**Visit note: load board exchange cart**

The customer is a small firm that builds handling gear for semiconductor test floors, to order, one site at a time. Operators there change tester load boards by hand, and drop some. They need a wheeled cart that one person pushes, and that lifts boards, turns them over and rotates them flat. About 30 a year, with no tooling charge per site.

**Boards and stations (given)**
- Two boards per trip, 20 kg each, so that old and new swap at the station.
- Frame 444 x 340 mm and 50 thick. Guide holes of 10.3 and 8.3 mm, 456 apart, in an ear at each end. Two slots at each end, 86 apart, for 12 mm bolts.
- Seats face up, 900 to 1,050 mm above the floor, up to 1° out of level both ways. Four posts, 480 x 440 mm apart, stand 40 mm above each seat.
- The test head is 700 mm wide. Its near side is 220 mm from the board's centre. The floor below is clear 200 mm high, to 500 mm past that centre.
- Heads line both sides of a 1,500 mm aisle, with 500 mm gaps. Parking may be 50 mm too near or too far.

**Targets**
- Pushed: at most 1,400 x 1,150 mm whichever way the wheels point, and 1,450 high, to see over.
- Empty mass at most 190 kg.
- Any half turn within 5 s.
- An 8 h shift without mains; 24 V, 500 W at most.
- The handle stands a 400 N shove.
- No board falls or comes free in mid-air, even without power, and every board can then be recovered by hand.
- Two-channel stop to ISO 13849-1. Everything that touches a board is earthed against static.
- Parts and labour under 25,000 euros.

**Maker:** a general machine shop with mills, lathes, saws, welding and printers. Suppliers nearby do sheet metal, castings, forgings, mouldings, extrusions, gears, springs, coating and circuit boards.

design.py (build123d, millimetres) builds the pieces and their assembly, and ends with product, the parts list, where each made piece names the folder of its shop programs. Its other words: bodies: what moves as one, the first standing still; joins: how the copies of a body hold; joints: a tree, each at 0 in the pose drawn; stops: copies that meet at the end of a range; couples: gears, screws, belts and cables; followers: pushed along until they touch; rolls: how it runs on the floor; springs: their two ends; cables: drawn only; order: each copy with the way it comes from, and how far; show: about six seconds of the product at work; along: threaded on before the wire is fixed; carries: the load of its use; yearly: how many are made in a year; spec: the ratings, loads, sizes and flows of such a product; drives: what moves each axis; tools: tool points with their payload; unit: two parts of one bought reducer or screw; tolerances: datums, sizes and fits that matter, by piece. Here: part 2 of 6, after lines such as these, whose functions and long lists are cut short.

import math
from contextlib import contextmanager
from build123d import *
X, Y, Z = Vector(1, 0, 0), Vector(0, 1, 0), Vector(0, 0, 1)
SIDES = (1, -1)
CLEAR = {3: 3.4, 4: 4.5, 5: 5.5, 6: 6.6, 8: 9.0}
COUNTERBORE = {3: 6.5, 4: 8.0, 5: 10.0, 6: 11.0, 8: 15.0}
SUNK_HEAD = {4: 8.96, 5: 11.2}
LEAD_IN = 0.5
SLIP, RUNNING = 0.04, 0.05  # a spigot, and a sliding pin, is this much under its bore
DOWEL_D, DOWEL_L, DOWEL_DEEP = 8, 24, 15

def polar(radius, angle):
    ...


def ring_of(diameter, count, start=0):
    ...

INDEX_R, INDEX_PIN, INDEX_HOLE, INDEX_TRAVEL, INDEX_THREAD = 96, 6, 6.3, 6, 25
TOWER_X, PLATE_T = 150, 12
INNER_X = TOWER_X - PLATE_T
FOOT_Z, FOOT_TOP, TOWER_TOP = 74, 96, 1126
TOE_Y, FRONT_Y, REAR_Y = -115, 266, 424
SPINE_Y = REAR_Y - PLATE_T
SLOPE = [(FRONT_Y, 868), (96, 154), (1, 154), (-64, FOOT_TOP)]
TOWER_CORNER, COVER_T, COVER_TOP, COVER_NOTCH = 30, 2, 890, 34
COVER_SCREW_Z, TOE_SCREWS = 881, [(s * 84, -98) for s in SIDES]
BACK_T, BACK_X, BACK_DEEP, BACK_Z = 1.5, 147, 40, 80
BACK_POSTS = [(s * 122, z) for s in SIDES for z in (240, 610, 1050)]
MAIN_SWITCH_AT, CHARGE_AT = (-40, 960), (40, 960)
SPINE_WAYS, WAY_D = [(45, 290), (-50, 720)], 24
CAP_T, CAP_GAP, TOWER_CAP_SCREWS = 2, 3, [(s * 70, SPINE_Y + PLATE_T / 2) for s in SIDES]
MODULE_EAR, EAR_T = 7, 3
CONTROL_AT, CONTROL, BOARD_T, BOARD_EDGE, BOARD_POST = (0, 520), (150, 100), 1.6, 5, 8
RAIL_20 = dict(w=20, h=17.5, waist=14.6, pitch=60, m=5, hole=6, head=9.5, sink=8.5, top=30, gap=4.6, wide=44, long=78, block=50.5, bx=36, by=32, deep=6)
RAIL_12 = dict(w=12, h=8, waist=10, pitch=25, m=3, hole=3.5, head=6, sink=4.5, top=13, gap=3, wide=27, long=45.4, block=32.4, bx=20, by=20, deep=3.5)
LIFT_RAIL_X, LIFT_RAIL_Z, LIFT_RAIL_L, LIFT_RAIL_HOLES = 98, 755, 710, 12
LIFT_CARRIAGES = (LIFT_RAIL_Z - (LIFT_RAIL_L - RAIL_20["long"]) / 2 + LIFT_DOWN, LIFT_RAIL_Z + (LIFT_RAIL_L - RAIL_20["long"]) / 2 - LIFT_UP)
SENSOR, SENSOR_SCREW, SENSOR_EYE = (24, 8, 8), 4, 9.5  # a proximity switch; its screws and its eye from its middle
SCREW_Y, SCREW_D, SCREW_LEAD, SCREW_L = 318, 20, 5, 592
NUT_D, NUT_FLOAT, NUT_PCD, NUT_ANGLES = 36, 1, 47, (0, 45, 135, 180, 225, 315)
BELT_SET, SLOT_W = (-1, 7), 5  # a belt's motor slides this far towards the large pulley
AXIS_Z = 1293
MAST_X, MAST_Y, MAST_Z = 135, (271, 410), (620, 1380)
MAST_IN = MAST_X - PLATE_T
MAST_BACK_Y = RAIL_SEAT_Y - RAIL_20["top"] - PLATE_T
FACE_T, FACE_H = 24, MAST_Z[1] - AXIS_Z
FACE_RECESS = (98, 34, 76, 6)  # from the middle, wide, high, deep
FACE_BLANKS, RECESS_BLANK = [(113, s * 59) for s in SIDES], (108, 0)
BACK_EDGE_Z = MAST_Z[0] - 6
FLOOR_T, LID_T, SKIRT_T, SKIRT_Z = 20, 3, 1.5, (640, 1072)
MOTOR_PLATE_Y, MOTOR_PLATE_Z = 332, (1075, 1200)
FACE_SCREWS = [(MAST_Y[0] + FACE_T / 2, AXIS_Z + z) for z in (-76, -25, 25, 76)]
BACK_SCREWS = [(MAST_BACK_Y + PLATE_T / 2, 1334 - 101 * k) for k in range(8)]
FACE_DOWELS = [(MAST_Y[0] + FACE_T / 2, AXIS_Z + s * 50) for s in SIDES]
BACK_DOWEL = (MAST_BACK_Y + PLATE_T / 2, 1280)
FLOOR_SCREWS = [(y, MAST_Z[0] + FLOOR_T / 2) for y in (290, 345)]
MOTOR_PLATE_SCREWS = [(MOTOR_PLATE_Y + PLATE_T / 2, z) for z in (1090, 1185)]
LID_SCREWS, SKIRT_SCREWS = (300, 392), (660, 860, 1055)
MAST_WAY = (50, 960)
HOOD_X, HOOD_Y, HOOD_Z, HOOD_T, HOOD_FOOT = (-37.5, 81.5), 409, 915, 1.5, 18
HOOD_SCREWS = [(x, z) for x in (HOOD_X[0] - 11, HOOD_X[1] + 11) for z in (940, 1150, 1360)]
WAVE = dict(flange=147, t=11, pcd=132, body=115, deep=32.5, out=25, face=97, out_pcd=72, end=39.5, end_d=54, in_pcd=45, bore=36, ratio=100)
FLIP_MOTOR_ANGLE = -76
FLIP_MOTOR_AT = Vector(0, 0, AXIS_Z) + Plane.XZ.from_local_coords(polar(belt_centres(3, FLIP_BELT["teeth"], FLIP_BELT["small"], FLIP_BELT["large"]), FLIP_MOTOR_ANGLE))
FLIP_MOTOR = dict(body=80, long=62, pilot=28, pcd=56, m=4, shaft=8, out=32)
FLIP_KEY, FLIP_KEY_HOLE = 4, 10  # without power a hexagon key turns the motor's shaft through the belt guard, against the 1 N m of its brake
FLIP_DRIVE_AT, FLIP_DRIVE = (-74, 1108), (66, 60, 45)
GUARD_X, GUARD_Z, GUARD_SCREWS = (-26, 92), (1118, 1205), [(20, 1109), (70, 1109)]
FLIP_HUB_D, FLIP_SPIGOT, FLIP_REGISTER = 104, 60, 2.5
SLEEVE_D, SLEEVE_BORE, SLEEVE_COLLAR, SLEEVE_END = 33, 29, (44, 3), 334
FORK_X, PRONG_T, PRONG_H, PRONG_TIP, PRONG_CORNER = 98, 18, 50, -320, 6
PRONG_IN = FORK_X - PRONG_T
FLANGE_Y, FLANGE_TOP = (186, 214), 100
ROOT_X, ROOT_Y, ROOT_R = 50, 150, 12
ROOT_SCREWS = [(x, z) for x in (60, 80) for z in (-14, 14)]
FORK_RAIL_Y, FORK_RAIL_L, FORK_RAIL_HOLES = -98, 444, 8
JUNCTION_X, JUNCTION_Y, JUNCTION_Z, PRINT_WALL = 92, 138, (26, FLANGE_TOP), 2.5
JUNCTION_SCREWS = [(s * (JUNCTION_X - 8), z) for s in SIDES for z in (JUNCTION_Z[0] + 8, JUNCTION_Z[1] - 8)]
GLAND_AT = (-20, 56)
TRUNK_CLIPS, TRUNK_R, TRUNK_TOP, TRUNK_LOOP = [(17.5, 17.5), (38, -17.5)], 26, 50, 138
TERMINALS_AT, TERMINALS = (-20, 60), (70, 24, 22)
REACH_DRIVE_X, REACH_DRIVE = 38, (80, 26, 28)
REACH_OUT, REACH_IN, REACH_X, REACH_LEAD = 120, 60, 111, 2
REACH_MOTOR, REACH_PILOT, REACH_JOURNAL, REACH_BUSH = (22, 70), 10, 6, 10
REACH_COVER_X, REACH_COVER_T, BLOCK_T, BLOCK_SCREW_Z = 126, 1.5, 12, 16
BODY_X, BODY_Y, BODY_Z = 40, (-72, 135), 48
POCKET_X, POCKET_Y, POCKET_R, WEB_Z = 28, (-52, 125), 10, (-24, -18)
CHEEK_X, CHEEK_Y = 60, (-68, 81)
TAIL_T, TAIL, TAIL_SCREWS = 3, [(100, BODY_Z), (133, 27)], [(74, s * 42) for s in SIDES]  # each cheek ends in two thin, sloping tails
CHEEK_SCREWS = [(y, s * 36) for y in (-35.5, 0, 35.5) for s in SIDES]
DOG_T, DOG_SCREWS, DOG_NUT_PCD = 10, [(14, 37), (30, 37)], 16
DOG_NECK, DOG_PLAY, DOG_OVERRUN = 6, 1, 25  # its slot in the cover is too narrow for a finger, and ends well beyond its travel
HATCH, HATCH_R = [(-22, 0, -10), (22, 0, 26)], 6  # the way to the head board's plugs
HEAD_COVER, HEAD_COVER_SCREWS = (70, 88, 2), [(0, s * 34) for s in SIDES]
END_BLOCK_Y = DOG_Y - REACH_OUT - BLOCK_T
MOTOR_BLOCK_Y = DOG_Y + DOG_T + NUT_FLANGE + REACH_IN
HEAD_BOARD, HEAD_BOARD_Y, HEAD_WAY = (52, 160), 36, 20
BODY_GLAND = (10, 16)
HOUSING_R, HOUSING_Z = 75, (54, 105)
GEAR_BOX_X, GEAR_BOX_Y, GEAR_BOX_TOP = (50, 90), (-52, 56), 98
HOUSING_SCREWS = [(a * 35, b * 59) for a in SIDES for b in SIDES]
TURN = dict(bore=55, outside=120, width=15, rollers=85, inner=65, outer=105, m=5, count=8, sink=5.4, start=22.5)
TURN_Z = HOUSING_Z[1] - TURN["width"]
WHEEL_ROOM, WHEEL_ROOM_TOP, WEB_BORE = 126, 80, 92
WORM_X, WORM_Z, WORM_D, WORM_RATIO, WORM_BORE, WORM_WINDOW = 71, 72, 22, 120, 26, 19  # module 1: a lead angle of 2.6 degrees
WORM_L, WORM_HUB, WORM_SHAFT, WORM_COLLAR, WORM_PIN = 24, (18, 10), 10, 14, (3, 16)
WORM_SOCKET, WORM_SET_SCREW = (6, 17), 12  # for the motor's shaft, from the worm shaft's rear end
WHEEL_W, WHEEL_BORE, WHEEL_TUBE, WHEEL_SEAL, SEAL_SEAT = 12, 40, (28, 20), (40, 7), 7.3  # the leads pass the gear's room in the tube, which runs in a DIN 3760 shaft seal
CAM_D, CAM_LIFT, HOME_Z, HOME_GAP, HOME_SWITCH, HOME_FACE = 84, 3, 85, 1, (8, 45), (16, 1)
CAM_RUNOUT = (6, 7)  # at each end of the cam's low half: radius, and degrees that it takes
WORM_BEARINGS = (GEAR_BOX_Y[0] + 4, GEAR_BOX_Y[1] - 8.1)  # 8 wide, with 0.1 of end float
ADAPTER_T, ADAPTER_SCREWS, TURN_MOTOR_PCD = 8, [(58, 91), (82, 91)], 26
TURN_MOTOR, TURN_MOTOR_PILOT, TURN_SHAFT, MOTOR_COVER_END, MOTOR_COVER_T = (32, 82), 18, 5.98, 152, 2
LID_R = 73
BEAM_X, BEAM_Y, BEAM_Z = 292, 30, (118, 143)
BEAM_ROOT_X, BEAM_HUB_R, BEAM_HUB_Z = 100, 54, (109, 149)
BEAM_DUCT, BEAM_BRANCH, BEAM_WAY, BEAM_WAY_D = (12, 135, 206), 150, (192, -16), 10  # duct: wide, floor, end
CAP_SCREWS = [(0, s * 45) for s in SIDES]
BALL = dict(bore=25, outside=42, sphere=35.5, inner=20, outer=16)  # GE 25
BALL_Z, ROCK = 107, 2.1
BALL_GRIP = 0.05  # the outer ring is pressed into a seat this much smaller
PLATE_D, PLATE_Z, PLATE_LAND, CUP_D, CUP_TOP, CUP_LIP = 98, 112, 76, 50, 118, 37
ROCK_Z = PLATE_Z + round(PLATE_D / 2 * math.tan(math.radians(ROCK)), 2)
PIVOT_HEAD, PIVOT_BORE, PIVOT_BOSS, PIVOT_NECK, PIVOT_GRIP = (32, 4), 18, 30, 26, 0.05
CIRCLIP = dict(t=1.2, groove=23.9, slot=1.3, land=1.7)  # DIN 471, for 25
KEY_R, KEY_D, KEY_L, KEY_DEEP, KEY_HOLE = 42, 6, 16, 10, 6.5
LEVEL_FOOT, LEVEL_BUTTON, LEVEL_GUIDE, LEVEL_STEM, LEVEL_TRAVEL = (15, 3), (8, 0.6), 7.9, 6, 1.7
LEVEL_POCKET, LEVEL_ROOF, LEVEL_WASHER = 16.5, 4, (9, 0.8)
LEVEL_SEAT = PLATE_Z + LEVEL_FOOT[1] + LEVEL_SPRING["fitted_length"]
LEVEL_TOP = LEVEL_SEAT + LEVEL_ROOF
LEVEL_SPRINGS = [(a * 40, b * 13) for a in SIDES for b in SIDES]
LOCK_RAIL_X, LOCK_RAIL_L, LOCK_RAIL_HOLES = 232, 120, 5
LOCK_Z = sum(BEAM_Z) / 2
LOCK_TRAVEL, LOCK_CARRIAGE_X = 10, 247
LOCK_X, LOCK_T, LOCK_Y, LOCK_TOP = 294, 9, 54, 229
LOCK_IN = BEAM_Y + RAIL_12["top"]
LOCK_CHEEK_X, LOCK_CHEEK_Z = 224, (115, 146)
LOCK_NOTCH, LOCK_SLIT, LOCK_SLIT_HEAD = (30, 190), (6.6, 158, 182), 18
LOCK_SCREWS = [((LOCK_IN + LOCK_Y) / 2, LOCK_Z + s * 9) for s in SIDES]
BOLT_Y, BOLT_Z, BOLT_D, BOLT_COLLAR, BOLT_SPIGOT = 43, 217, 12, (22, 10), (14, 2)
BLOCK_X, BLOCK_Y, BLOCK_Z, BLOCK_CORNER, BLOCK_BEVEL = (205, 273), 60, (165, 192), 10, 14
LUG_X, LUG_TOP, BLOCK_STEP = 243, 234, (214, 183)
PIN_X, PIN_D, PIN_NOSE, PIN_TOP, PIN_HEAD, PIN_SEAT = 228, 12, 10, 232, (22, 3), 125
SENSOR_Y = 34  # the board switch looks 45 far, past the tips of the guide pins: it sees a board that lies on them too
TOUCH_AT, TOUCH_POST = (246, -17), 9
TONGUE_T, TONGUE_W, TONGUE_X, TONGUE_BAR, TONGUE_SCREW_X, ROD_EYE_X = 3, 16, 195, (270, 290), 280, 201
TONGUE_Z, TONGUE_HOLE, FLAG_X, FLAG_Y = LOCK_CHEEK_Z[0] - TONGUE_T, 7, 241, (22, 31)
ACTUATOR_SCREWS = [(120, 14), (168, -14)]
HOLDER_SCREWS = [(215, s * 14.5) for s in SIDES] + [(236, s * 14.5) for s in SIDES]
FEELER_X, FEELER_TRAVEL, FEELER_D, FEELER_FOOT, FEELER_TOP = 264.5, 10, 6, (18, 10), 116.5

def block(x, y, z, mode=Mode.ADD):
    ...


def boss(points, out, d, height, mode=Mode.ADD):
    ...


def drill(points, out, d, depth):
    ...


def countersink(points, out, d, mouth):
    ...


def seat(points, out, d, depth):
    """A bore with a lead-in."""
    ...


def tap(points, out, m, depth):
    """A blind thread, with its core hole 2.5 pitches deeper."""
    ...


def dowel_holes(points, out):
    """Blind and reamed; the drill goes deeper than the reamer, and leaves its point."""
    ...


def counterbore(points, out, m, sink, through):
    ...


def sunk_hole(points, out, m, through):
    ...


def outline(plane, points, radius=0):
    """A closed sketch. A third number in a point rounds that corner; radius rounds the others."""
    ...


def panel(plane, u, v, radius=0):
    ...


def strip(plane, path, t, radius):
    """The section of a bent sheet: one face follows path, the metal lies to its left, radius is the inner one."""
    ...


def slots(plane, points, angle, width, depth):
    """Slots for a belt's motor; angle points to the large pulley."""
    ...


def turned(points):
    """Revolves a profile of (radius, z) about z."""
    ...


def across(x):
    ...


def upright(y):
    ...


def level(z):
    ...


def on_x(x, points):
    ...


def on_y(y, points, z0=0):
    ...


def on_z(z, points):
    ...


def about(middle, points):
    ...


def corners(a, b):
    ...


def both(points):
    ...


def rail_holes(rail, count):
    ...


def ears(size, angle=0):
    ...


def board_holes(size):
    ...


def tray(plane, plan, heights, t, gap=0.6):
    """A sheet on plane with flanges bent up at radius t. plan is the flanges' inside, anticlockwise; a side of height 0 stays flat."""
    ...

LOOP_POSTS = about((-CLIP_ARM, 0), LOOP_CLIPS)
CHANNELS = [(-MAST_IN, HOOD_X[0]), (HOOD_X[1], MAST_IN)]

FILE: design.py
def make_tower_cap():
    """Its tongues close the mast's channels to fingers."""
    tip = MAST_BACK_Y + PLATE_T + HOOD_T + CAP_GAP + 0.5
    tongues = [p for a, b in CHANNELS for p in ((a + CAP_GAP, SPINE_Y), (a + CAP_GAP, tip), (b - CAP_GAP, tip), (b - CAP_GAP, SPINE_Y))]
    with BuildPart() as cap:
        extrude(outline(level(TOWER_TOP), [(-INNER_X, REAR_Y), (-INNER_X, SPINE_Y), *tongues, (INNER_X, SPINE_Y), (INNER_X, REAR_Y)], 2), amount=CAP_T)
        drill(on_z(TOWER_TOP, TOWER_CAP_SCREWS), -Z, CLEAR[4], CAP_T)
    return cap.part


def make_front_cover():
    with BuildPart() as cover:
        extrude(strip(across(0), [(TOE_Y + 2, FOOT_TOP), *SLOPE[::-1], (FRONT_Y, COVER_TOP)], COVER_T, COVER_T), amount=TOWER_X, both=True)
        extrude(panel(level(FOOT_TOP), (-COVER_NOTCH / 2, COVER_NOTCH / 2), (TOE_Y - COVER_NOTCH, COVER_NOTCH / 2 - INDEX_R), COVER_NOTCH / 2 - 1), amount=COVER_T, mode=Mode.SUBTRACT)
        drill(on_z(FOOT_TOP, TOE_SCREWS), -Z, CLEAR[5], COVER_T)
        drill([(s * (TOWER_X - PLATE_T / 2), FRONT_Y, COVER_SCREW_Z) for s in SIDES], Y, CLEAR[4], COVER_T)
    return cover.part


BACK_Y = REAR_Y + BACK_DEEP + BACK_T
SWITCH_HOLE, CHARGE_HOLE = 20.2, 16.2


def make_rear_cover():
    inside = BACK_X - BACK_T
    with BuildPart() as cover:
        tray(upright(BACK_Y), [(-inside, BACK_Z + BACK_T), (inside, BACK_Z + BACK_T), (inside, TOWER_TOP - BACK_T), (-inside, TOWER_TOP - BACK_T)], [BACK_DEEP + BACK_T - 0.5] * 4, BACK_T)
        drill(on_y(BACK_Y, BACK_POSTS), Y, CLEAR[4], BACK_T)
        drill(on_y(BACK_Y, [MAIN_SWITCH_AT]), Y, SWITCH_HOLE, BACK_T)
        drill(on_y(BACK_Y, [CHARGE_AT]), Y, CHARGE_HOLE, BACK_T)
    return cover.part


def make_bare_board(size, way=None):
    with BuildPart() as board:
        extrude(panel(level(0), (-size[0] / 2, size[0] / 2), (-size[1] / 2, size[1] / 2), 3), amount=BOARD_T)
        drill(on_z(BOARD_T, board_holes(size)), Z, 3.2, BOARD_T)
        if way:
            drill([(*way, BOARD_T)], Z, HEAD_WAY, BOARD_T)
    return board.part


def make_control_board():
    return make_bare_board(CONTROL)


def make_head_board():
    return make_bare_board(HEAD_BOARD, (0, -HEAD_BOARD_Y))


# Mast

CHEEK_ROWS = FACE_SCREWS + BACK_SCREWS + FLOOR_SCREWS + MOTOR_PLATE_SCREWS
MAST_EDGE = MAST_X - PLATE_T / 2


def make_mast_cheek(side):
    with BuildPart() as cheek:
        block((side * MAST_IN, side * MAST_X), MAST_Y, (BACK_EDGE_Z, MAST_Z[1]))
        sunk_hole(on_x(side * MAST_X, CHEEK_ROWS), X * side, 5, PLATE_T)
        drill(on_x(side * MAST_X, [*FACE_DOWELS, BACK_DOWEL]), X * side, DOWEL_D, PLATE_T)
        tap([(side * MAST_EDGE, y, MAST_Z[1]) for y in LID_SCREWS], Z, 4, 10)
        tap([(side * MAST_EDGE, MAST_Y[0], z) for z in SKIRT_SCREWS], -Y, 4, 10)
    return cheek.part


def make_left_mast_cheek():
    return make_mast_cheek(-1)


def make_right_mast_cheek():
    return make_mast_cheek(1)


CARRIAGE_SCREWS = both([p for z in LIFT_CARRIAGES for p in about((LIFT_RAIL_X, z), corners(RAIL_20["by"], RAIL_20["bx"]))])
CARRIAGE_SINK = 5.5
FLIP_MOTOR_XZ = (FLIP_MOTOR_AT.X, FLIP_MOTOR_AT.Z)


def make_mast_back():
    with BuildPart() as back:
        block((-MAST_IN, MAST_IN), (MAST_BACK_Y, MAST_BACK_Y + PLATE_T), (BACK_EDGE_Z, MAST_Z[1]))
        counterbore(on_y(MAST_BACK_Y, CARRIAGE_SCREWS), -Y, 5, CARRIAGE_SINK, PLATE_T)
        slots(upright(MAST_BACK_Y), [FLIP_MOTOR_XZ], FLIP_MOTOR_ANGLE + 180, FLIP_MOTOR["body"] + 4, -PLATE_T)
        drill(on_y(MAST_BACK_Y, HOOD_SCREWS + LOOP_POSTS[1:]), -Y, 4, PLATE_T)
        drill(on_y(MAST_BACK_Y, [MAST_WAY]), -Y, WAY_D, PLATE_T)
        for s in SIDES:
            tap(on_x(s * MAST_IN, BACK_SCREWS), X * s, 5, 15)
            dowel_holes(on_x(s * MAST_IN, [BACK_DOWEL]), X * s)
    return back.part


NUT_SCREWS = about((0, SCREW_Y), [polar(NUT_PCD / 2, a) for a in NUT_ANGLES])


def make_mast_floor():
    """Stands on the ball nut, which finds its own place in the wide bore."""
    with BuildPart() as floor:
        block((-MAST_IN, MAST_IN), (MAST_Y[0], MAST_BACK_Y), (MAST_Z[0], MAST_Z[0] + FLOOR_T))
        seat([(0, SCREW_Y, MAST_Z[0])], -Z, NUT_D + 2 * NUT_FLOAT, FLOOR_T)
        drill(on_z(MAST_Z[0], NUT_SCREWS), -Z, 5, FLOOR_T)
        for s in SIDES:
            tap(on_x(s * MAST_IN, FLOOR_SCREWS), X * s, 5, 15)
    return floor.part


FACE_BLANK_SCREWS = on_y(MAST_Y[0], both(FACE_BLANKS), AXIS_Z) + on_y(MAST_Y[0] + FACE_RECESS[3], both([RECESS_BLANK]), AXIS_Z)


def make_mast_face():
    middle, wide, high, deep = FACE_RECESS
    with BuildPart() as face:
        block((-MAST_IN, MAST_IN), (MAST_Y[0], MAST_Y[0] + FACE_T), (AXIS_Z - FACE_H, AXIS_Z + FACE_H))
        seat([(0, MAST_Y[0], AXIS_Z)], -Y, WAVE["body"], FACE_T)
        tap(on_y(MAST_Y[0], ring_of(WAVE["pcd"], 12), AXIS_Z), -Y, 5, 16)
        for s in SIDES:
            extrude(panel(upright(MAST_Y[0]), (s * middle - wide / 2, s * middle + wide / 2), (AXIS_Z - high / 2, AXIS_Z + high / 2), 8), amount=-deep, mode=Mode.SUBTRACT)
            tap(on_x(s * MAST_IN, FACE_SCREWS), X * s, 5, 15)
            dowel_holes(on_x(s * MAST_IN, FACE_DOWELS), X * s)
        tap(FACE_BLANK_SCREWS, -Y, 4, 9)
        countersink(FACE_BLANK_SCREWS, -Y, 4, SUNK_HEAD[4])
    return face.part


FLIP_MOTOR_SCREWS = about(FLIP_MOTOR_XZ, ring_of(FLIP_MOTOR["pcd"], 3, FLIP_MOTOR_ANGLE + 180))
MOTOR_PLATE_WAY = (-74, 1172)


def make_motor_plate():
    """Carries the flip motor behind and its driver in front."""
    with BuildPart() as plate:
        block((-MAST_IN, MAST_IN), (MOTOR_PLATE_Y, MOTOR_PLATE_Y + PLATE_T), MOTOR_PLATE_Z)
        slots(upright(MOTOR_PLATE_Y), [FLIP_MOTOR_XZ], FLIP_MOTOR_ANGLE + 180, FLIP_MOTOR["pilot"] + 0.2, -PLATE_T)
        slots(upright(MOTOR_PLATE_Y), FLIP_MOTOR_SCREWS, FLIP_MOTOR_ANGLE + 180, SLOT_W, -PLATE_T)
        drill(on_y(MOTOR_PLATE_Y, GUARD_SCREWS + about(FLIP_DRIVE_AT, ears(FLIP_DRIVE))), -Y, 4, PLATE_T)
        drill(on_y(MOTOR_PLATE_Y, [MOTOR_PLATE_WAY]), -Y, WAY_D, PLATE_T)
        for s in SIDES:
            tap(on_x(s * MAST_IN, MOTOR_PLATE_SCREWS), X * s, 5, 15)
    return plate.part


def make_belt_guard():
    """Shuts the flip belt, and the ball screw's tip at the lowest lift, off from the mast's open front."""
    (left, right), (low, high), w, deep = GUARD_X, GUARD_Z, PRINT_WALL, MOTOR_PLATE_Y - MAST_Y[0] - FACE_T - 0.5
    with BuildPart() as guard:
        extrude(outline(upright(MOTOR_PLATE_Y), [(left, high), (left, low, 10), (right, low, 10), (right, high)]), amount=deep)
        block((0.5 - MAST_IN, MAST_IN - 0.5), (MOTOR_PLATE_Y - deep, MOTOR_PLATE_Y), (high - 2 * w, high))
        extrude(panel(upright(MOTOR_PLATE_Y), (GUARD_SCREWS[0][0] - 9, GUARD_SCREWS[1][0] + 9), (GUARD_SCREWS[0][1] - 9, low + w), 2), amount=EAR_T)
        extrude(outline(upright(MOTOR_PLATE_Y), [(left + w, high), (left + w, low + w, 10 - w), (right - w, low + w, 10 - w), (right - w, high)]), amount=deep - w, mode=Mode.SUBTRACT)
        room = SCREW_D / 2 + 2
        block((-room - w, room + w), (MOTOR_PLATE_Y - deep, MOTOR_PLATE_Y), (MOTOR_PLATE_Z[0], low))
        block((-room, room), (MOTOR_PLATE_Y - deep + w, MOTOR_PLATE_Y), (MOTOR_PLATE_Z[0], low), Mode.SUBTRACT)
        drill(on_y(MOTOR_PLATE_Y, GUARD_SCREWS), Y, CLEAR[4], EAR_T)
        drill(on_y(MOTOR_PLATE_Y - deep, [FLIP_MOTOR_XZ]), -Y, FLIP_KEY_HOLE, w)
    return guard.part


def make_mast_lid():
    with BuildPart() as lid:
        (front, rear), floor = MAST_Y, MAST_BACK_Y + PLATE_T
        notches = [p for a, b in CHANNELS for p in ((a, rear), (a, floor), (b, floor), (b, rear))]  # nothing comes down on the tower's cap
        extrude(outline(level(MAST_Z[1]), [(MAST_X, front), (-MAST_X, front), (-MAST_X, rear), *notches, (MAST_X, rear)], 1.5), amount=LID_T)
        drill([(s * MAST_EDGE, y, MAST_Z[1]) for s in SIDES for y in LID_SCREWS], -Z, CLEAR[4], LID_T)
    return lid.part


def make_mast_hood():
    """Covers the flip motor and the trunk cable behind the mast."""
    (left, right), foot, rear = (HOOD_X[0] + HOOD_T, HOOD_X[1] - HOOD_T), MAST_BACK_Y + PLATE_T, HOOD_Y - HOOD_T
    path = [(HOOD_X[0] - HOOD_FOOT, foot), (left, foot), (left, rear), (right, rear), (right, foot), (HOOD_X[1] + HOOD_FOOT, foot)]
    with BuildPart() as hood:
        extrude(strip(level(HOOD_Z), path, HOOD_T, HOOD_T), amount=MAST_Z[1] - HOOD_Z)
        drill(on_y(foot, HOOD_SCREWS), -Y, CLEAR[4], HOOD_T)
    return hood.part


def make_mast_skirt():
    """Slides down behind the front cover."""
    with BuildPart() as skirt:
        extrude(panel(upright(MAST_Y[0]), (-MAST_X, MAST_X), SKIRT_Z, 1.5), amount=SKIRT_T)
        drill([(s * MAST_EDGE, MAST_Y[0], z) for s in SIDES for z in SKIRT_SCREWS], Y, CLEAR[4], SKIRT_T)
    return skirt.part


# Fork

FLIP_HUB_L = MAST_Y[0] - WAVE["out"] - FLANGE_Y[1]
FLANGE_PILOT, FLANGE_SINK = 3, 7


def make_flip_hub():
    """Origin on the reducer's output face; z towards the fork."""
    r, spigot, c, top = FLIP_HUB_D / 2, (FLIP_SPIGOT - SLIP) / 2, LEAD_IN, FLIP_HUB_L + FLANGE_PILOT - 0.5
    bore, collar = (SLEEVE_D + 0.2) / 2, SLEEVE_COLLAR[0] / 2 + 0.2
    with BuildPart() as hub:
        turned([(bore, 0), (WAVE["face"] / 2, 0), (WAVE["face"] / 2, c - FLIP_REGISTER), (WAVE["face"] / 2 + c, -FLIP_REGISTER), (r, -FLIP_REGISTER), (r, FLIP_HUB_L), (spigot, FLIP_HUB_L),
                (spigot, top - c), (spigot - c, top), (collar, top), (collar, top + 0.5 - SLEEVE_COLLAR[1]), (bore, top + 0.5 - SLEEVE_COLLAR[1])])
        drill(on_z(FLIP_HUB_L, ring_of(WAVE["out_pcd"], 12)), Z, CLEAR[5], FLIP_HUB_L)
    return hub.part


def make_cable_sleeve():
    """Lines the reducer's spinning bore. Origin on the face of its collar."""
    (collar, t), long = SLEEVE_COLLAR, SLEEVE_END - FLANGE_Y[1] + FLANGE_PILOT
    with BuildPart() as sleeve:
        turned([(SLEEVE_BORE / 2, 0), (collar / 2, 0), (collar / 2, -t), (SLEEVE_D / 2, -t), (SLEEVE_D / 2, LEAD_IN - long), (SLEEVE_D / 2 - LEAD_IN, -long), (SLEEVE_BORE / 2, -long)])
    return sleeve.part


def make_fork_flange():
    front, rear = FLANGE_Y
    with BuildPart() as flange:
        with BuildSketch(upright(rear)):
            with BuildLine():
                FilletPolyline((FORK_X, 0), (FORK_X, FLANGE_TOP), (-FORK_X, FLANGE_TOP), (-FORK_X, 0), radius=8)
                Polyline((-FORK_X, 0), (-FORK_X, -PRONG_H / 2))
                Polyline((FORK_X, 0), (FORK_X, -PRONG_H / 2))
                ThreePointArc((-FORK_X, -PRONG_H / 2), (0, -FLANGE_TOP), (FORK_X, -PRONG_H / 2))
            make_face()
        extrude(amount=rear - front, dir=-Y)
        drill([(0, front, 0)], -Y, SLEEVE_BORE + 1, rear - front)
        seat([(0, rear, 0)], Y, FLIP_SPIGOT, FLANGE_PILOT)
        counterbore(on_y(front, ring_of(WAVE["out_pcd"], 12)), -Y, 5, FLANGE_SINK, rear - front)
        counterbore(on_y(rear, both(ROOT_SCREWS)), Y, 8, 9, rear - front)
        tap(on_y(front, JUNCTION_SCREWS), -Y, 4, 8.5)
        tap(on_y(front, about(TERMINALS_AT, ears(TERMINALS))), -Y, 4, 10)
        tap(on_z(FLANGE_TOP, about((REACH_DRIVE_X, sum(FLANGE_Y) / 2), ears(REACH_DRIVE))), Z, 4, 10)
    return flange.part


FORK_RAIL_SCREWS = [(FORK_RAIL_Y + y, 0) for y in rail_holes(RAIL_20, FORK_RAIL_HOLES)]
REACH_CAPS = (PRONG_TIP, FLANGE_Y[0] - BLOCK_T)
REACH_BLOCKS = (*REACH_CAPS, END_BLOCK_Y, MOTOR_BLOCK_Y)
REACH_WAY_Y, GROMMET = 162, (8, 11, 5)  # grommet: hole, rim, bore
BLOCK_SCREWS = [(y + BLOCK_T / 2, s * BLOCK_SCREW_Z) for y in REACH_BLOCKS for s in SIDES]


def make_prong(side):
    with BuildPart() as prong:
        plan = [(FORK_X, PRONG_TIP, 4), (FORK_X, FLANGE_Y[0]), (ROOT_X, FLANGE_Y[0]), (ROOT_X, ROOT_Y, 4), (PRONG_IN, ROOT_Y, ROOT_R), (PRONG_IN, PRONG_TIP)]
        extrude(outline(level(0), [(side * p[0], *p[1:]) for p in plan]), amount=PRONG_H / 2, both=True)
        half = [(FLANGE_Y[0], PRONG_H / 2), (PRONG_TIP, PRONG_H / 2, PRONG_CORNER)]
        extrude(outline(across(0), half + [(p[0], -p[1], *p[2:]) for p in half[::-1]]), amount=side * FORK_X, dir=X, mode=Mode.INTERSECT)
        drill(on_x(side * FORK_X, FORK_RAIL_SCREWS), X * side, 5, PRONG_T)
        tap([(side * x, FLANGE_Y[0], z) for x, z in ROOT_SCREWS], Y, 8, 19)
        if side > 0:
            tap(on_x(FORK_X, BLOCK_SCREWS), X, 4, 10)
        else:
            tap(on_x(-PRONG_IN, TRUNK_CLIPS), X, 4, 10)
    return prong.part


def make_left_prong():
    return make_prong(-1)


def make_right_prong():
    return make_prong(1)


REACH_BLOCK_X = (FORK_X, REACH_COVER_X - REACH_COVER_T)
REACH_BLOCK_Z = PRONG_H / 2 - REACH_COVER_T
REACH_MOTOR_PCD = 17
REACH_MOTOR_SCREWS = about((REACH_X, 0), ring_of(REACH_MOTOR_PCD, 2))
REACH_SINK = REACH_BLOCK_X[1] - FORK_X - 22


def make_reach_block(bore=0):
    """Bears the lead screw or closes the cover. Origin at its front face."""
    with BuildPart() as bearer:
        extrude(panel(upright(BLOCK_T), REACH_BLOCK_X, (-REACH_BLOCK_Z, REACH_BLOCK_Z), 2), amount=BLOCK_T)
        counterbore([(REACH_BLOCK_X[1], BLOCK_T / 2, s * BLOCK_SCREW_Z) for s in SIDES], X, 4, REACH_SINK, REACH_BLOCK_X[1] - FORK_X)
        if bore:
            seat([(REACH_X, BLOCK_T, 0)], Y, bore, BLOCK_T)
        else:
            tap([(REACH_BLOCK_X[1], BLOCK_T / 2, 0)], X, 4, 10)
    return bearer.part


def make_reach_cap():
    return make_reach_block()


def make_reach_bearer():
    return make_reach_block(REACH_BUSH)


def make_reach_motor_mount():
    with BuildPart() as mount:
        add(make_reach_block(8.4))
        seat([(REACH_X, BLOCK_T, 0)], Y, REACH_PILOT, 3)
        counterbore(on_y(0, REACH_MOTOR_SCREWS), -Y, 3, 4, BLOCK_T)
    return mount.part


REACH_COVER_SCREWS = [(y + BLOCK_T / 2, 0) for y in REACH_CAPS]


def make_reach_cover():
    z = REACH_BLOCK_Z
    with BuildPart() as cover:
        extrude(strip(upright(FLANGE_Y[0]), [(FORK_X + 0.5, z), (REACH_BLOCK_X[1], z), (REACH_BLOCK_X[1], -z), (FORK_X + 0.5, -z)], REACH_COVER_T, REACH_COVER_T), amount=FLANGE_Y[0] - PRONG_TIP)
        # the dog's way
        block((FORK_X, FORK_X + DOG_NECK + 2 * DOG_PLAY), (END_BLOCK_Y + BLOCK_T - DOG_OVERRUN, MOTOR_BLOCK_Y + DOG_OVERRUN), (z - 1, PRONG_H), Mode.SUBTRACT)
        drill(on_x(REACH_COVER_X, REACH_COVER_SCREWS), X, CLEAR[4], REACH_COVER_T)
        drill([(REACH_X - 2, REACH_WAY_Y, z)], -Z, GROMMET[0], REACH_COVER_T)
    return cover.part

def make_junction_box():
    (low, high), w, rear = JUNCTION_Z, PRINT_WALL, FLANGE_Y[0]
    with BuildPart() as box:
        extrude(panel(upright(rear), (-JUNCTION_X, JUNCTION_X), JUNCTION_Z, 5), amount=rear - JUNCTION_Y)
        extrude(panel(upright(rear), (w - JUNCTION_X, JUNCTION_X - w), (low + w, high - w), 5 - w), amount=rear - JUNCTION_Y - w, mode=Mode.SUBTRACT)
        boss(on_y(rear, JUNCTION_SCREWS), -Y, 13, rear - JUNCTION_Y - 1)
        drill(on_y(JUNCTION_Y, JUNCTION_SCREWS), -Y, CLEAR[4], rear - JUNCTION_Y)
        block((-22, 22), (rear - 38, rear), (low, low + w), Mode.SUBTRACT)  # the cables come up from the flip axis
        block((REACH_DRIVE_X - 8, REACH_DRIVE_X + 8), (rear - 26, rear), (high - w, high), Mode.SUBTRACT)
        drill(on_y(JUNCTION_Y, [GLAND_AT]), -Y, 16.2, w)
    return box.part


# Head

HEAD_BOARD_SCREWS = about((0, HEAD_BOARD_Y), board_holes(HEAD_BOARD))


def make_head_body():
    with BuildPart() as body:
        extrude(panel(level(0), (-BODY_X, BODY_X), BODY_Y, 3), amount=BODY_Z, both=True)
        extrude(panel(level(WEB_Z[1]), (-POCKET_X, POCKET_X), POCKET_Y, POCKET_R), amount=2 * BODY_Z, mode=Mode.SUBTRACT)
        extrude(panel(level(WEB_Z[0]), (-POCKET_X, POCKET_X), POCKET_Y, POCKET_R), amount=-BODY_Z, mode=Mode.SUBTRACT)
        drill([(0, 0, WEB_Z[1])], Z, HEAD_WAY + 4, WEB_Z[1] - WEB_Z[0])
        drill(on_z(WEB_Z[1], HEAD_BOARD_SCREWS), Z, 3, WEB_Z[1] - WEB_Z[0])
        drill(on_y(BODY_Y[1], [BODY_GLAND]), Y, 16, BODY_Y[1] - POCKET_Y[1] + 2)  # M16 x 1.5
        drill(on_y(BODY_Y[1], DOG_SCREWS[:1]), Y, 4, BODY_Y[1] - POCKET_Y[1])
        tap(on_y(BODY_Y[1], DOG_SCREWS[1:]), Y, 4, 8)
        extrude(panel(upright(BODY_Y[0]), *list(zip(*HATCH))[::2], HATCH_R), amount=BODY_Y[0] - POCKET_Y[0] - POCKET_R, mode=Mode.SUBTRACT)
        tap(on_y(BODY_Y[0], HEAD_COVER_SCREWS), -Y, 4, 10)
        for s in SIDES:
            drill(on_x(s * BODY_X, CHEEK_SCREWS), X * s, 8, BODY_X - POCKET_X)
            drill(on_x(s * BODY_X, TAIL_SCREWS), X * s, 4, BODY_X - POCKET_X)
            tap(on_z(s * BODY_Z, HOUSING_SCREWS), Z * s, 5, 12)
    return body.part


def make_head_cover():
    wide, high, t = HEAD_COVER
    with BuildPart() as cover:
        extrude(panel(upright(BODY_Y[0]), (-wide / 2, wide / 2), (-high / 2, high / 2), 3), amount=t)
        drill(on_y(BODY_Y[0], HEAD_COVER_SCREWS), Y, CLEAR[4], t)
    return cover.part


HEAD_CARRIAGE_X = PRONG_IN - RAIL_20["top"]
HEAD_CARRIAGE_SCREWS = corners(RAIL_20["bx"], RAIL_20["by"])
CHEEK_SINK = 6


def make_head_cheek():
    """Joins the body to one carriage."""
    gap = RAIL_20["wide"] / 2 + 0.5
    with BuildPart() as cheek:
        block((BODY_X, CHEEK_X), CHEEK_Y, (-BODY_Z, BODY_Z))
        half = [(CHEEK_Y[1], BODY_Z), *TAIL]
        extrude(outline(across(CHEEK_X - TAIL_T), half + [(y, -z) for y, z in half[::-1]]), amount=TAIL_T)
        block((HEAD_CARRIAGE_X, CHEEK_X), (CHEEK_Y[0], TAIL[1][0]), (-gap, gap), Mode.SUBTRACT)
        drill(on_x(CHEEK_X, TAIL_SCREWS), X, CLEAR[4], CHEEK_X - BODY_X)
        counterbore(on_x(CHEEK_X, CHEEK_SCREWS), X, 8, CHEEK_SINK, CHEEK_X - BODY_X)
        counterbore(on_x(BODY_X, HEAD_CARRIAGE_SCREWS), -X, 5, CARRIAGE_SINK, HEAD_CARRIAGE_X - BODY_X)
    return cheek.part


DOG_NUT_SCREWS = about((REACH_X, 0), ring_of(DOG_NUT_PCD, 2, 90))


def make_reach_dog():
    """Reaches over the right prong to the lead screw's nut."""
    under, left, right = PRONG_H / 2 + 2, FORK_X + DOG_PLAY, REACH_BLOCK_X[1] - REACH_COVER_T - 2
    neck, shoulder = left + DOG_NECK, REACH_BLOCK_Z - 4
    with BuildPart() as dog:
        extrude(outline(upright(BODY_Y[1] + DOG_T), [(5, under), (left, under, 3.5), (left, -14), (right, -14), (right, shoulder), (neck, shoulder, 3.5), (neck, BODY_Z - 2, 8), (5, BODY_Z - 2)], 3), amount=DOG_T)
        drill(on_y(BODY_Y[1], DOG_SCREWS), -Y, CLEAR[4], DOG_T)
        drill(on_y(BODY_Y[1], [(REACH_X, 0)]), -Y, 10.5, DOG_T)
        drill(on_y(BODY_Y[1], DOG_NUT_SCREWS), -Y, 3, DOG_T)
    return dog.part


LID_BORE, LID_WAY_Y, LID_TOP = 32, 110, HOUSING_Z[0] + 3


def make_gear_lid():
    """Closes the body and, with its shaft seal, the worm gear's room; it centres the rotary housing."""
    with BuildPart() as lid:
        with BuildSketch(level(BODY_Z)) as plan:
            Circle(LID_R)
            add(panel(Plane.XY, (-BODY_X, BODY_X), (0, BODY_Y[1]), 3))
            fillet([v for v in plan.vertices() if abs(abs(v.X) - BODY_X) < 0.01 and 0 < v.Y < LID_R], 8)
        extrude(amount=HOUSING_Z[0] - BODY_Z)
        boss([(0, 0, HOUSING_Z[0])], Z, WHEEL_ROOM - 0.1, LID_TOP - HOUSING_Z[0])
        drill([(0, 0, BODY_Z)], -Z, LID_BORE, 10)
        seat([(0, 0, LID_TOP)], Z, WHEEL_SEAL[0], SEAL_SEAT)
        drill(on_z(BODY_Z, HOUSING_SCREWS), -Z, CLEAR[5], 10)
        drill([(0, LID_WAY_Y, BODY_Z)], -Z, 14, 10)  # the leads of the turn motor and the home switch
    return lid.part


HOUSING_SINK = 6


def make_rotary_housing():
    low, high = HOUSING_Z
    with BuildPart() as housing:
        with BuildSketch(level(low)) as plan:
            Circle(HOUSING_R)
            add(panel(Plane.XY, (0, GEAR_BOX_X[1]), GEAR_BOX_Y, 2))
            fillet([v for v in plan.vertices() if abs(math.hypot(v.X, v.Y) - HOUSING_R) < 0.01 and v.X > 0 and v.Y < 0], 9)
            fillet([v for v in plan.vertices() if abs(math.hypot(v.X, v.Y) - HOUSING_R) < 0.01 and abs(v.Y - GEAR_BOX_Y[1]) < 0.01], 9)
        extrude(amount=GEAR_BOX_TOP - low)
        boss([(0, 0, GEAR_BOX_TOP)], Z, 2 * HOUSING_R, high - GEAR_BOX_TOP)
        seat([(0, 0, high)], Z, TURN["outside"], TURN["width"])
        seat([(0, 0, low)], -Z, WHEEL_ROOM, WHEEL_ROOM_TOP - low)
        drill([(0, 0, high)], Z, WEB_BORE, high - low)
        drill(on_z(TURN_Z, ring_of(TURN["outer"], TURN["count"], TURN["start"])), Z, 5, TURN_Z - WHEEL_ROOM_TOP)
        drill(on_z(high, HOUSING_SCREWS), Z, CLEAR[5], high - low)
        with BuildSketch(level(high)):  # the screws' heads lie in notches of the rim
            for screw in map(Vector, HOUSING_SCREWS):
                SlotCenterPoint(screw + screw.normalized() * COUNTERBORE[5], screw, COUNTERBORE[5])
        extrude(amount=-HOUSING_SINK, mode=Mode.SUBTRACT)
        seat([(WORM_X, GEAR_BOX_Y[1], WORM_Z)], Y, WORM_BORE, GEAR_BOX_Y[1] - WORM_BEARINGS[0])
        drill([(WORM_X, GEAR_BOX_Y[0], WORM_Z)], -Y, WORM_WINDOW, WORM_BEARINGS[0] - GEAR_BOX_Y[0])
        tap(on_y(GEAR_BOX_Y[1], ADAPTER_SCREWS), Y, 4, 10)
        drill([(0, HOUSING_R, HOME_Z)], Y, HOME_SWITCH[0], HOUSING_R - CAM_D / 2)  # M8 x 1, for the home switch, and a flat for its nut
        drill([(0, HOUSING_R, HOME_Z)], Y, *HOME_FACE)
    return housing.part


ADAPTER_X = (GEAR_BOX_X[0] + MOTOR_COVER_T + 0.3, GEAR_BOX_X[1] - MOTOR_COVER_T - 0.3)
ADAPTER_Z = (HOUSING_Z[0] + 0.3, GEAR_BOX_TOP - MOTOR_COVER_T - 0.3)
TURN_MOTOR_SCREWS = about((WORM_X, WORM_Z), ring_of(TURN_MOTOR_PCD, 4, 45))
COVER_SCREW_AT = (WORM_X - 1, GEAR_BOX_Y[1] + ADAPTER_T / 2)


def make_motor_adapter():
    """Carries the turn motor and shuts in the worm's bearings."""
    front = GEAR_BOX_Y[1]
    with BuildPart() as adapter:
        extrude(panel(upright(front + ADAPTER_T), ADAPTER_X, ADAPTER_Z, 2), amount=ADAPTER_T)
        seat([(WORM_X, front + ADAPTER_T, WORM_Z)], Y, TURN_MOTOR_PILOT, ADAPTER_T)
        counterbore(on_y(front, TURN_MOTOR_SCREWS), -Y, 3, 3.5, ADAPTER_T)
        drill(on_y(front, ADAPTER_SCREWS), -Y, CLEAR[4], ADAPTER_T)
        tap([(*COVER_SCREW_AT, ADAPTER_Z[1])], Z, 3, 7)
    return adapter.part


def make_motor_cover():
    t, front = MOTOR_COVER_T, GEAR_BOX_Y[1] + 1.5
    with BuildPart() as cover:
        extrude(panel(upright(MOTOR_COVER_END), GEAR_BOX_X, (HOUSING_Z[0] - t, ADAPTER_Z[1] + t), 3), amount=MOTOR_COVER_END - front)
        extrude(panel(upright(MOTOR_COVER_END - t), (GEAR_BOX_X[0] + t, GEAR_BOX_X[1] - t), (HOUSING_Z[0], ADAPTER_Z[1]), 1), amount=MOTOR_COVER_END, mode=Mode.SUBTRACT)
        block((COVER_SCREW_AT[0] - 6, COVER_SCREW_AT[0] + 6), (GEAR_BOX_Y[1], front), (ADAPTER_Z[1], ADAPTER_Z[1] + t))
        drill([(*COVER_SCREW_AT, ADAPTER_Z[1])], -Z, CLEAR[3], t)
        drill([(GEAR_BOX_X[0], MOTOR_COVER_END - 16, WORM_Z + 18)], -X, 8, t)  # the motor's cable
    return cover.part


WHEEL_Z = (WORM_Z - WHEEL_W / 2, WORM_Z + WHEEL_W / 2)
WORM_SHAFT_L, WORM_MIDDLE = GEAR_BOX_Y[1] - WORM_BEARINGS[0], -GEAR_BOX_Y[1]
WORM_SHOULDER, WORM_PIN_Z = WORM_MIDDLE + WORM_L / 2 + WORM_HUB[1], WORM_MIDDLE + (WORM_L + WORM_HUB[1]) / 2


def make_worm_shaft(spare=0):
    """Carries the worm on a cross pin, and takes the motor's shaft on a set screw. Origin at its rear end."""
    r, collar, rear, c = (WORM_SHAFT + spare) / 2, WORM_COLLAR / 2, WORM_BEARINGS[1] - GEAR_BOX_Y[1], LEAD_IN
    with BuildPart() as shaft:
        turned([(0, 0), (r - c, 0), (r, -c), (r, rear), (collar, rear), (collar, WORM_SHOULDER), (r, WORM_SHOULDER), (r, c + 0.2 - WORM_SHAFT_L), (r - c, 0.2 - WORM_SHAFT_L), (0, 0.2 - WORM_SHAFT_L)])
        seat([(0, 0, 0)], Z, *WORM_SOCKET)
        tap([(0, 0, 0.2 - WORM_SHAFT_L)], -Z, 5, 11)
        drill([(collar, 0, -WORM_SET_SCREW)], X, 4, collar)
        drill([(r, 0, WORM_PIN_Z)], X, WORM_PIN[0], 2 * r)
    return shaft.part


def make_wheel_hub(cam=True):
    """Joins the worm wheel to the turn ring."""
    (tube, bore), (low, high), c = [d / 2 for d in WHEEL_TUBE], WHEEL_Z, LEAD_IN
    pilot, spigot, end, top = (WHEEL_BORE - SLIP) / 2, (TURN["bore"] - SLIP) / 2, BODY_Z + 0.5, TURN_Z + 3
    with BuildPart() as hub:
        turned([(bore, end), (tube - 0.5, end), (tube, end + 1.5), (tube, low + 2), (pilot - c, low + 2), (pilot, low + 2 + c), (pilot, high), (CAM_D / 2, high), (CAM_D / 2, TURN_Z - 0.5), (PLATE_LAND / 2, TURN_Z - 0.5),
                (PLATE_LAND / 2, TURN_Z), (spigot, TURN_Z), (spigot, top - c), (spigot - c, top), (bore + 6, top), (bore, top - 6)])
        drill(on_z(TURN_Z, WHEEL_SCREWS), Z, CLEAR[5], TURN_Z - high)
        if cam:
            with BuildSketch(level(high)):
                with BuildLine(mode=Mode.PRIVATE) as path:
                    CenterArc((0, 0), CAM_D / 2 - CAM_LIFT + CAM_RUNOUT[0], CAM_RUNOUT[1] - 90, 180 - 2 * CAM_RUNOUT[1])
                SlotArc(path.edge(), 2 * CAM_RUNOUT[0])
            extrude(amount=TURN_Z - high, mode=Mode.SUBTRACT)
    return hub.part


# Gripper

HUB_SCREWS = ring_of(TURN["inner"], 4, 45)
WHEEL_SCREWS = ring_of(TURN["inner"], 4)
LOCK_RAIL_SCREWS = [(LOCK_RAIL_X + x, LOCK_Z) for x in rail_holes(RAIL_12, LOCK_RAIL_HOLES)]
BALL_ENDS = (BALL_Z - BALL["inner"] / 2, BALL_Z + BALL["inner"] / 2)
PIVOT_SEAT = BEAM_DUCT[1] - PIVOT_HEAD[1]
GROOVE_Z = (BALL_ENDS[0] - CIRCLIP["t"], BALL_ENDS[0] - CIRCLIP["t"] + CIRCLIP["slot"])


def make_align_hub():
    """Stands on the turn ring and holds the ball."""
    seat_r, spigot, c, ring = (BALL["outside"] - BALL_GRIP) / 2, (TURN["bore"] - SLIP) / 2, LEAD_IN, HOUSING_Z[1]
    low, high = BALL_Z - BALL["outer"] / 2, BALL_Z + BALL["outer"] / 2
    with BuildPart() as hub:
        turned([(seat_r, low + c), (seat_r + c, low), (spigot - c, low), (spigot, low + c), (spigot, ring), (PLATE_LAND / 2, ring), (PLATE_LAND / 2, ring + 1), (PLATE_D / 2, ring + 1), (PLATE_D / 2, PLATE_Z),
                (CUP_D / 2, PLATE_Z), (CUP_D / 2, CUP_TOP), (CUP_LIP / 2, CUP_TOP), (CUP_LIP / 2, high), (seat_r, high)])
        drill(on_z(PLATE_Z, HUB_SCREWS), Z, CLEAR[5], PLATE_Z - ring)
        drill([(0, KEY_R, PLATE_Z)], Z, KEY_HOLE, PLATE_Z - ring)
    return hub.part


def make_align_pivot():
    """Pressed into the beam, it hangs it on the ball and lets the leads through."""
    (head, t), r, bore, groove, c = PIVOT_HEAD, (BALL["bore"] - SLIP) / 2, PIVOT_BORE / 2, CIRCLIP["groove"] / 2, LEAD_IN
    low, top, tight = GROOVE_Z[0] - CIRCLIP["land"] - c, PIVOT_SEAT + t, (PIVOT_NECK + PIVOT_GRIP) / 2
    with BuildPart() as pivot:
        turned([(bore, low + 1), (bore + 1, low), (r - c, low), (r, low + c), (r, GROOVE_Z[0]), (groove, GROOVE_Z[0]), (groove, GROOVE_Z[1]), (r, GROOVE_Z[1]),
                (r, BALL_ENDS[1] + 0.5), (tight, BALL_ENDS[1] + 0.5), (tight, PIVOT_SEAT), (head / 2, PIVOT_SEAT), (head / 2, top), (bore + 2, top), (bore, top - 2)])
    return pivot.part


def make_level_plunger():
    """Cages a level spring in the beam: it just touches the align hub, and gives only above the spring's preload.."""
    (foot, t), (button, rise), guide, stem = LEVEL_FOOT, LEVEL_BUTTON, LEVEL_GUIDE / 2, LEVEL_STEM / 2
    with BuildPart() as plunger:
        turned([(0, PLATE_Z), (button / 2, PLATE_Z), (foot / 2, PLATE_Z + rise), (foot / 2, PLATE_Z + t), (guide, PLATE_Z + t), (guide, LEVEL_SEAT - LEVEL_TRAVEL), (stem, LEVEL_SEAT - LEVEL_TRAVEL), (stem, LEVEL_TOP), (0, LEVEL_TOP)])
        tap([(0, 0, LEVEL_TOP)], Z, 3, 8.5)
    return plunger.part


def make_beam():
    (low, high), hub_low, (duct, duct_floor, duct_end) = BEAM_Z, BEAM_HUB_Z[0], BEAM_DUCT
    with BuildPart() as beam:
        with BuildSketch(level(hub_low)) as plan:
            Rectangle(2 * BEAM_X, 2 * BEAM_Y)
            Circle(BEAM_HUB_R)
            fillet([v for v in plan.vertices() if abs(v.X) < BEAM_HUB_R and abs(abs(v.Y) - BEAM_Y) < 0.01], 9)
        extrude(amount=high - hub_low)
        # room for the align hub and its springs, screws and key
        drill([(0, 0, hub_low)], -Z, PLATE_D + 3, ROCK_Z - hub_low)
        drill([(0, 0, hub_low)], -Z, CUP_D + 2, CUP_TOP + 1.5 - hub_low)
        boss([(0, 0, BALL_ENDS[1] + 0.1)], Z, PIVOT_BOSS, high - BALL_ENDS[1] - 1)
        drill(on_z(ROCK_Z, LEVEL_SPRINGS), -Z, LEVEL_POCKET, LEVEL_SEAT - ROCK_Z)
        drill(on_z(high, LEVEL_SPRINGS), Z, LEVEL_STEM + 0.2, high - LEVEL_SEAT)
        drill(on_z(high, LEVEL_SPRINGS), Z, LEVEL_WASHER[0] + 1, high - LEVEL_TOP)
        drill(on_z(high, HUB_SCREWS), Z, COUNTERBORE[5], high - hub_low)
        drill([(0, KEY_R, ROCK_Z)], -Z, KEY_D, KEY_DEEP)
        with BuildSketch(level(duct_floor)):  # cable duct
            SlotOverall(2 * duct_end, duct)
            for s in SIDES:
                start, end = Vector(BEAM_BRANCH, 0) * s, Vector(BEAM_WAY) * s
                SlotCenterPoint((start + end) / 2, end, duct)
        extrude(amount=high, mode=Mode.SUBTRACT)
        drill([(0, 0, high)], Z, PIVOT_HEAD[0] + 6, high - PIVOT_SEAT)
        seat([(0, 0, PIVOT_SEAT)], Z, PIVOT_NECK, high - hub_low)
        tap(on_z(high, CAP_SCREWS), Z, 4, 8)
        for s in SIDES:
            block((s * BEAM_ROOT_X, s * BEAM_X), (-BEAM_Y, BEAM_Y), (hub_low, low), Mode.SUBTRACT)
            drill([(s * BEAM_WAY[0], s * BEAM_WAY[1], duct_floor)], Z, BEAM_WAY_D, duct_floor - low)
            drill([(s * PIN_X, 0, low)], -Z, PIN_HEAD[0] + 1, PIN_SEAT - low)
            seat([(s * PIN_X, 0, high)], Z, PIN_D, high - low)
            tap([(s * x, s * y, low) for x, y in ACTUATOR_SCREWS], -Z, 3, 8)
            tap([(s * x, y, low) for x, y in HOLDER_SCREWS], -Z, 4, 10)
            tap([(s * (TOUCH_AT[0] + e * SENSOR_SCREW), s * TOUCH_AT[1], high) for e in SIDES], Z, 3, 7)
            tap(on_y(s * BEAM_Y, both(LOCK_RAIL_SCREWS)), Y * s, 3, 8)
    return beam.part


def make_hub_cap():
    """Covers the pivot, the leads and the way to the hub's screws."""
    t = BEAM_HUB_Z[1] - BEAM_Z[1]
    with BuildPart() as cap:
        boss([(0, 0, BEAM_Z[1])], Z, 2 * BEAM_HUB_R, t)
        sunk_hole(on_z(BEAM_HUB_Z[1], CAP_SCREWS), Z, 4, t)
    return cap.part


LOCK_CARRIAGE_SCREWS = about((LOCK_CARRIAGE_X, LOCK_Z), corners(RAIL_12["bx"], RAIL_12["by"]))


def make_lock_cheek():
    """Origin on the rail's middle line, so that it serves on both sides."""
    half = (LOCK_CHEEK_Z[1] - LOCK_CHEEK_Z[0]) / 2
    with BuildPart() as cheek:
        block((LOCK_CHEEK_X, LOCK_X), (LOCK_IN, LOCK_Y), (-half, half))
        counterbore(on_y(LOCK_Y, LOCK_CARRIAGE_SCREWS, -LOCK_Z), Y, 3, 4, LOCK_Y - LOCK_IN)
        tap([(LOCK_X, y, z - LOCK_Z) for y, z in LOCK_SCREWS], X, 4, 8)
        drill([(TONGUE_SCREW_X, (LOCK_IN + LOCK_Y) / 2, half)], Z, 3, 2 * half)
    return cheek.part


def make_lock_plate():
    (notch, notch_z), (slit, slit_low, slit_high), (foot, window) = LOCK_NOTCH, LOCK_SLIT, LOCK_CHEEK_Z
    with BuildPart() as plate:
        half = [(LOCK_IN, window + 1, 3.5), (LOCK_IN, foot), (LOCK_Y, foot), (LOCK_Y, LOCK_TOP, 10), (notch, LOCK_TOP, 10), (notch, notch_z, 6)]
        extrude(outline(across(LOCK_X), half + [(-p[0], *p[1:]) for p in half[::-1]]), amount=LOCK_T)
        with BuildSketch(across(LOCK_X)):
            with Locations((0, (slit_low + slit_high) / 2)):
                SlotOverall(slit_high - slit_low, slit, rotation=90)
            with Locations((0, slit_high - slit / 2)):
                SlotOverall(LOCK_SLIT_HEAD, slit)
        extrude(amount=LOCK_T, mode=Mode.SUBTRACT)
        sunk_hole(on_x(LOCK_X + LOCK_T, both(LOCK_SCREWS)), X, 4, LOCK_T)
        sunk_hole(on_x(LOCK_X + LOCK_T, both([(BOLT_Y, BOLT_Z)])), X, 5, LOCK_T)
        drill(on_x(LOCK_X, both([(BOLT_Y, BOLT_Z)])), -X, *BOLT_SPIGOT)
    return plate.part


def make_lock_bolt():
    """Origin under its collar, which seats on the lock plate."""
    (collar, t), (spigot, deep), long = BOLT_COLLAR, BOLT_SPIGOT, LOCK_X - LUG_X
    with BuildPart() as bolt:
        turned([(0, 0.3 - deep), ((spigot - SLIP) / 2, 0.3 - deep), ((spigot - SLIP) / 2, 0), (collar / 2, 0), (collar / 2, t - 1), (collar / 2 - 1, t), (BOLT_D / 2, t), (BOLT_D / 2, long - 3), (BOLT_D / 2 - 1.5, long), (0, long)])
        tap([(0, 0, 0.3 - deep)], -Z, 5, 11)
    return bolt.part


def make_lock_tongue():
    """Ties the lock slide to its actuator."""
    w = TONGUE_W / 2
    with BuildPart() as tongue:
        flag = [(TONGUE_BAR[0], FLAG_Y[0]), (FLAG_X, FLAG_Y[0]), (FLAG_X, FLAG_Y[1]), (TONGUE_BAR[0], FLAG_Y[1])]
        half = [(TONGUE_X, w), (TONGUE_BAR[0], w), *flag, (TONGUE_BAR[0], LOCK_Y), (TONGUE_BAR[1], LOCK_Y)]
        extrude(outline(level(TONGUE_Z), half + [(x, -y) for x, y in half[::-1]], 2), amount=TONGUE_T)
        drill(on_z(TONGUE_Z, [(ROD_EYE_X, 0)] + [(TONGUE_SCREW_X, s * (LOCK_IN + LOCK_Y) / 2) for s in SIDES]), -Z, CLEAR[3], TONGUE_T)
        drill(on_z(TONGUE_Z, [(FEELER_X, 0), (FEELER_X + LOCK_TRAVEL, 0)]), -Z, TONGUE_HOLE, TONGUE_T)
    return tongue.part


SENSOR_AT = ((BLOCK_X[0] + BLOCK_STEP[0]) / 2, SENSOR_Y)
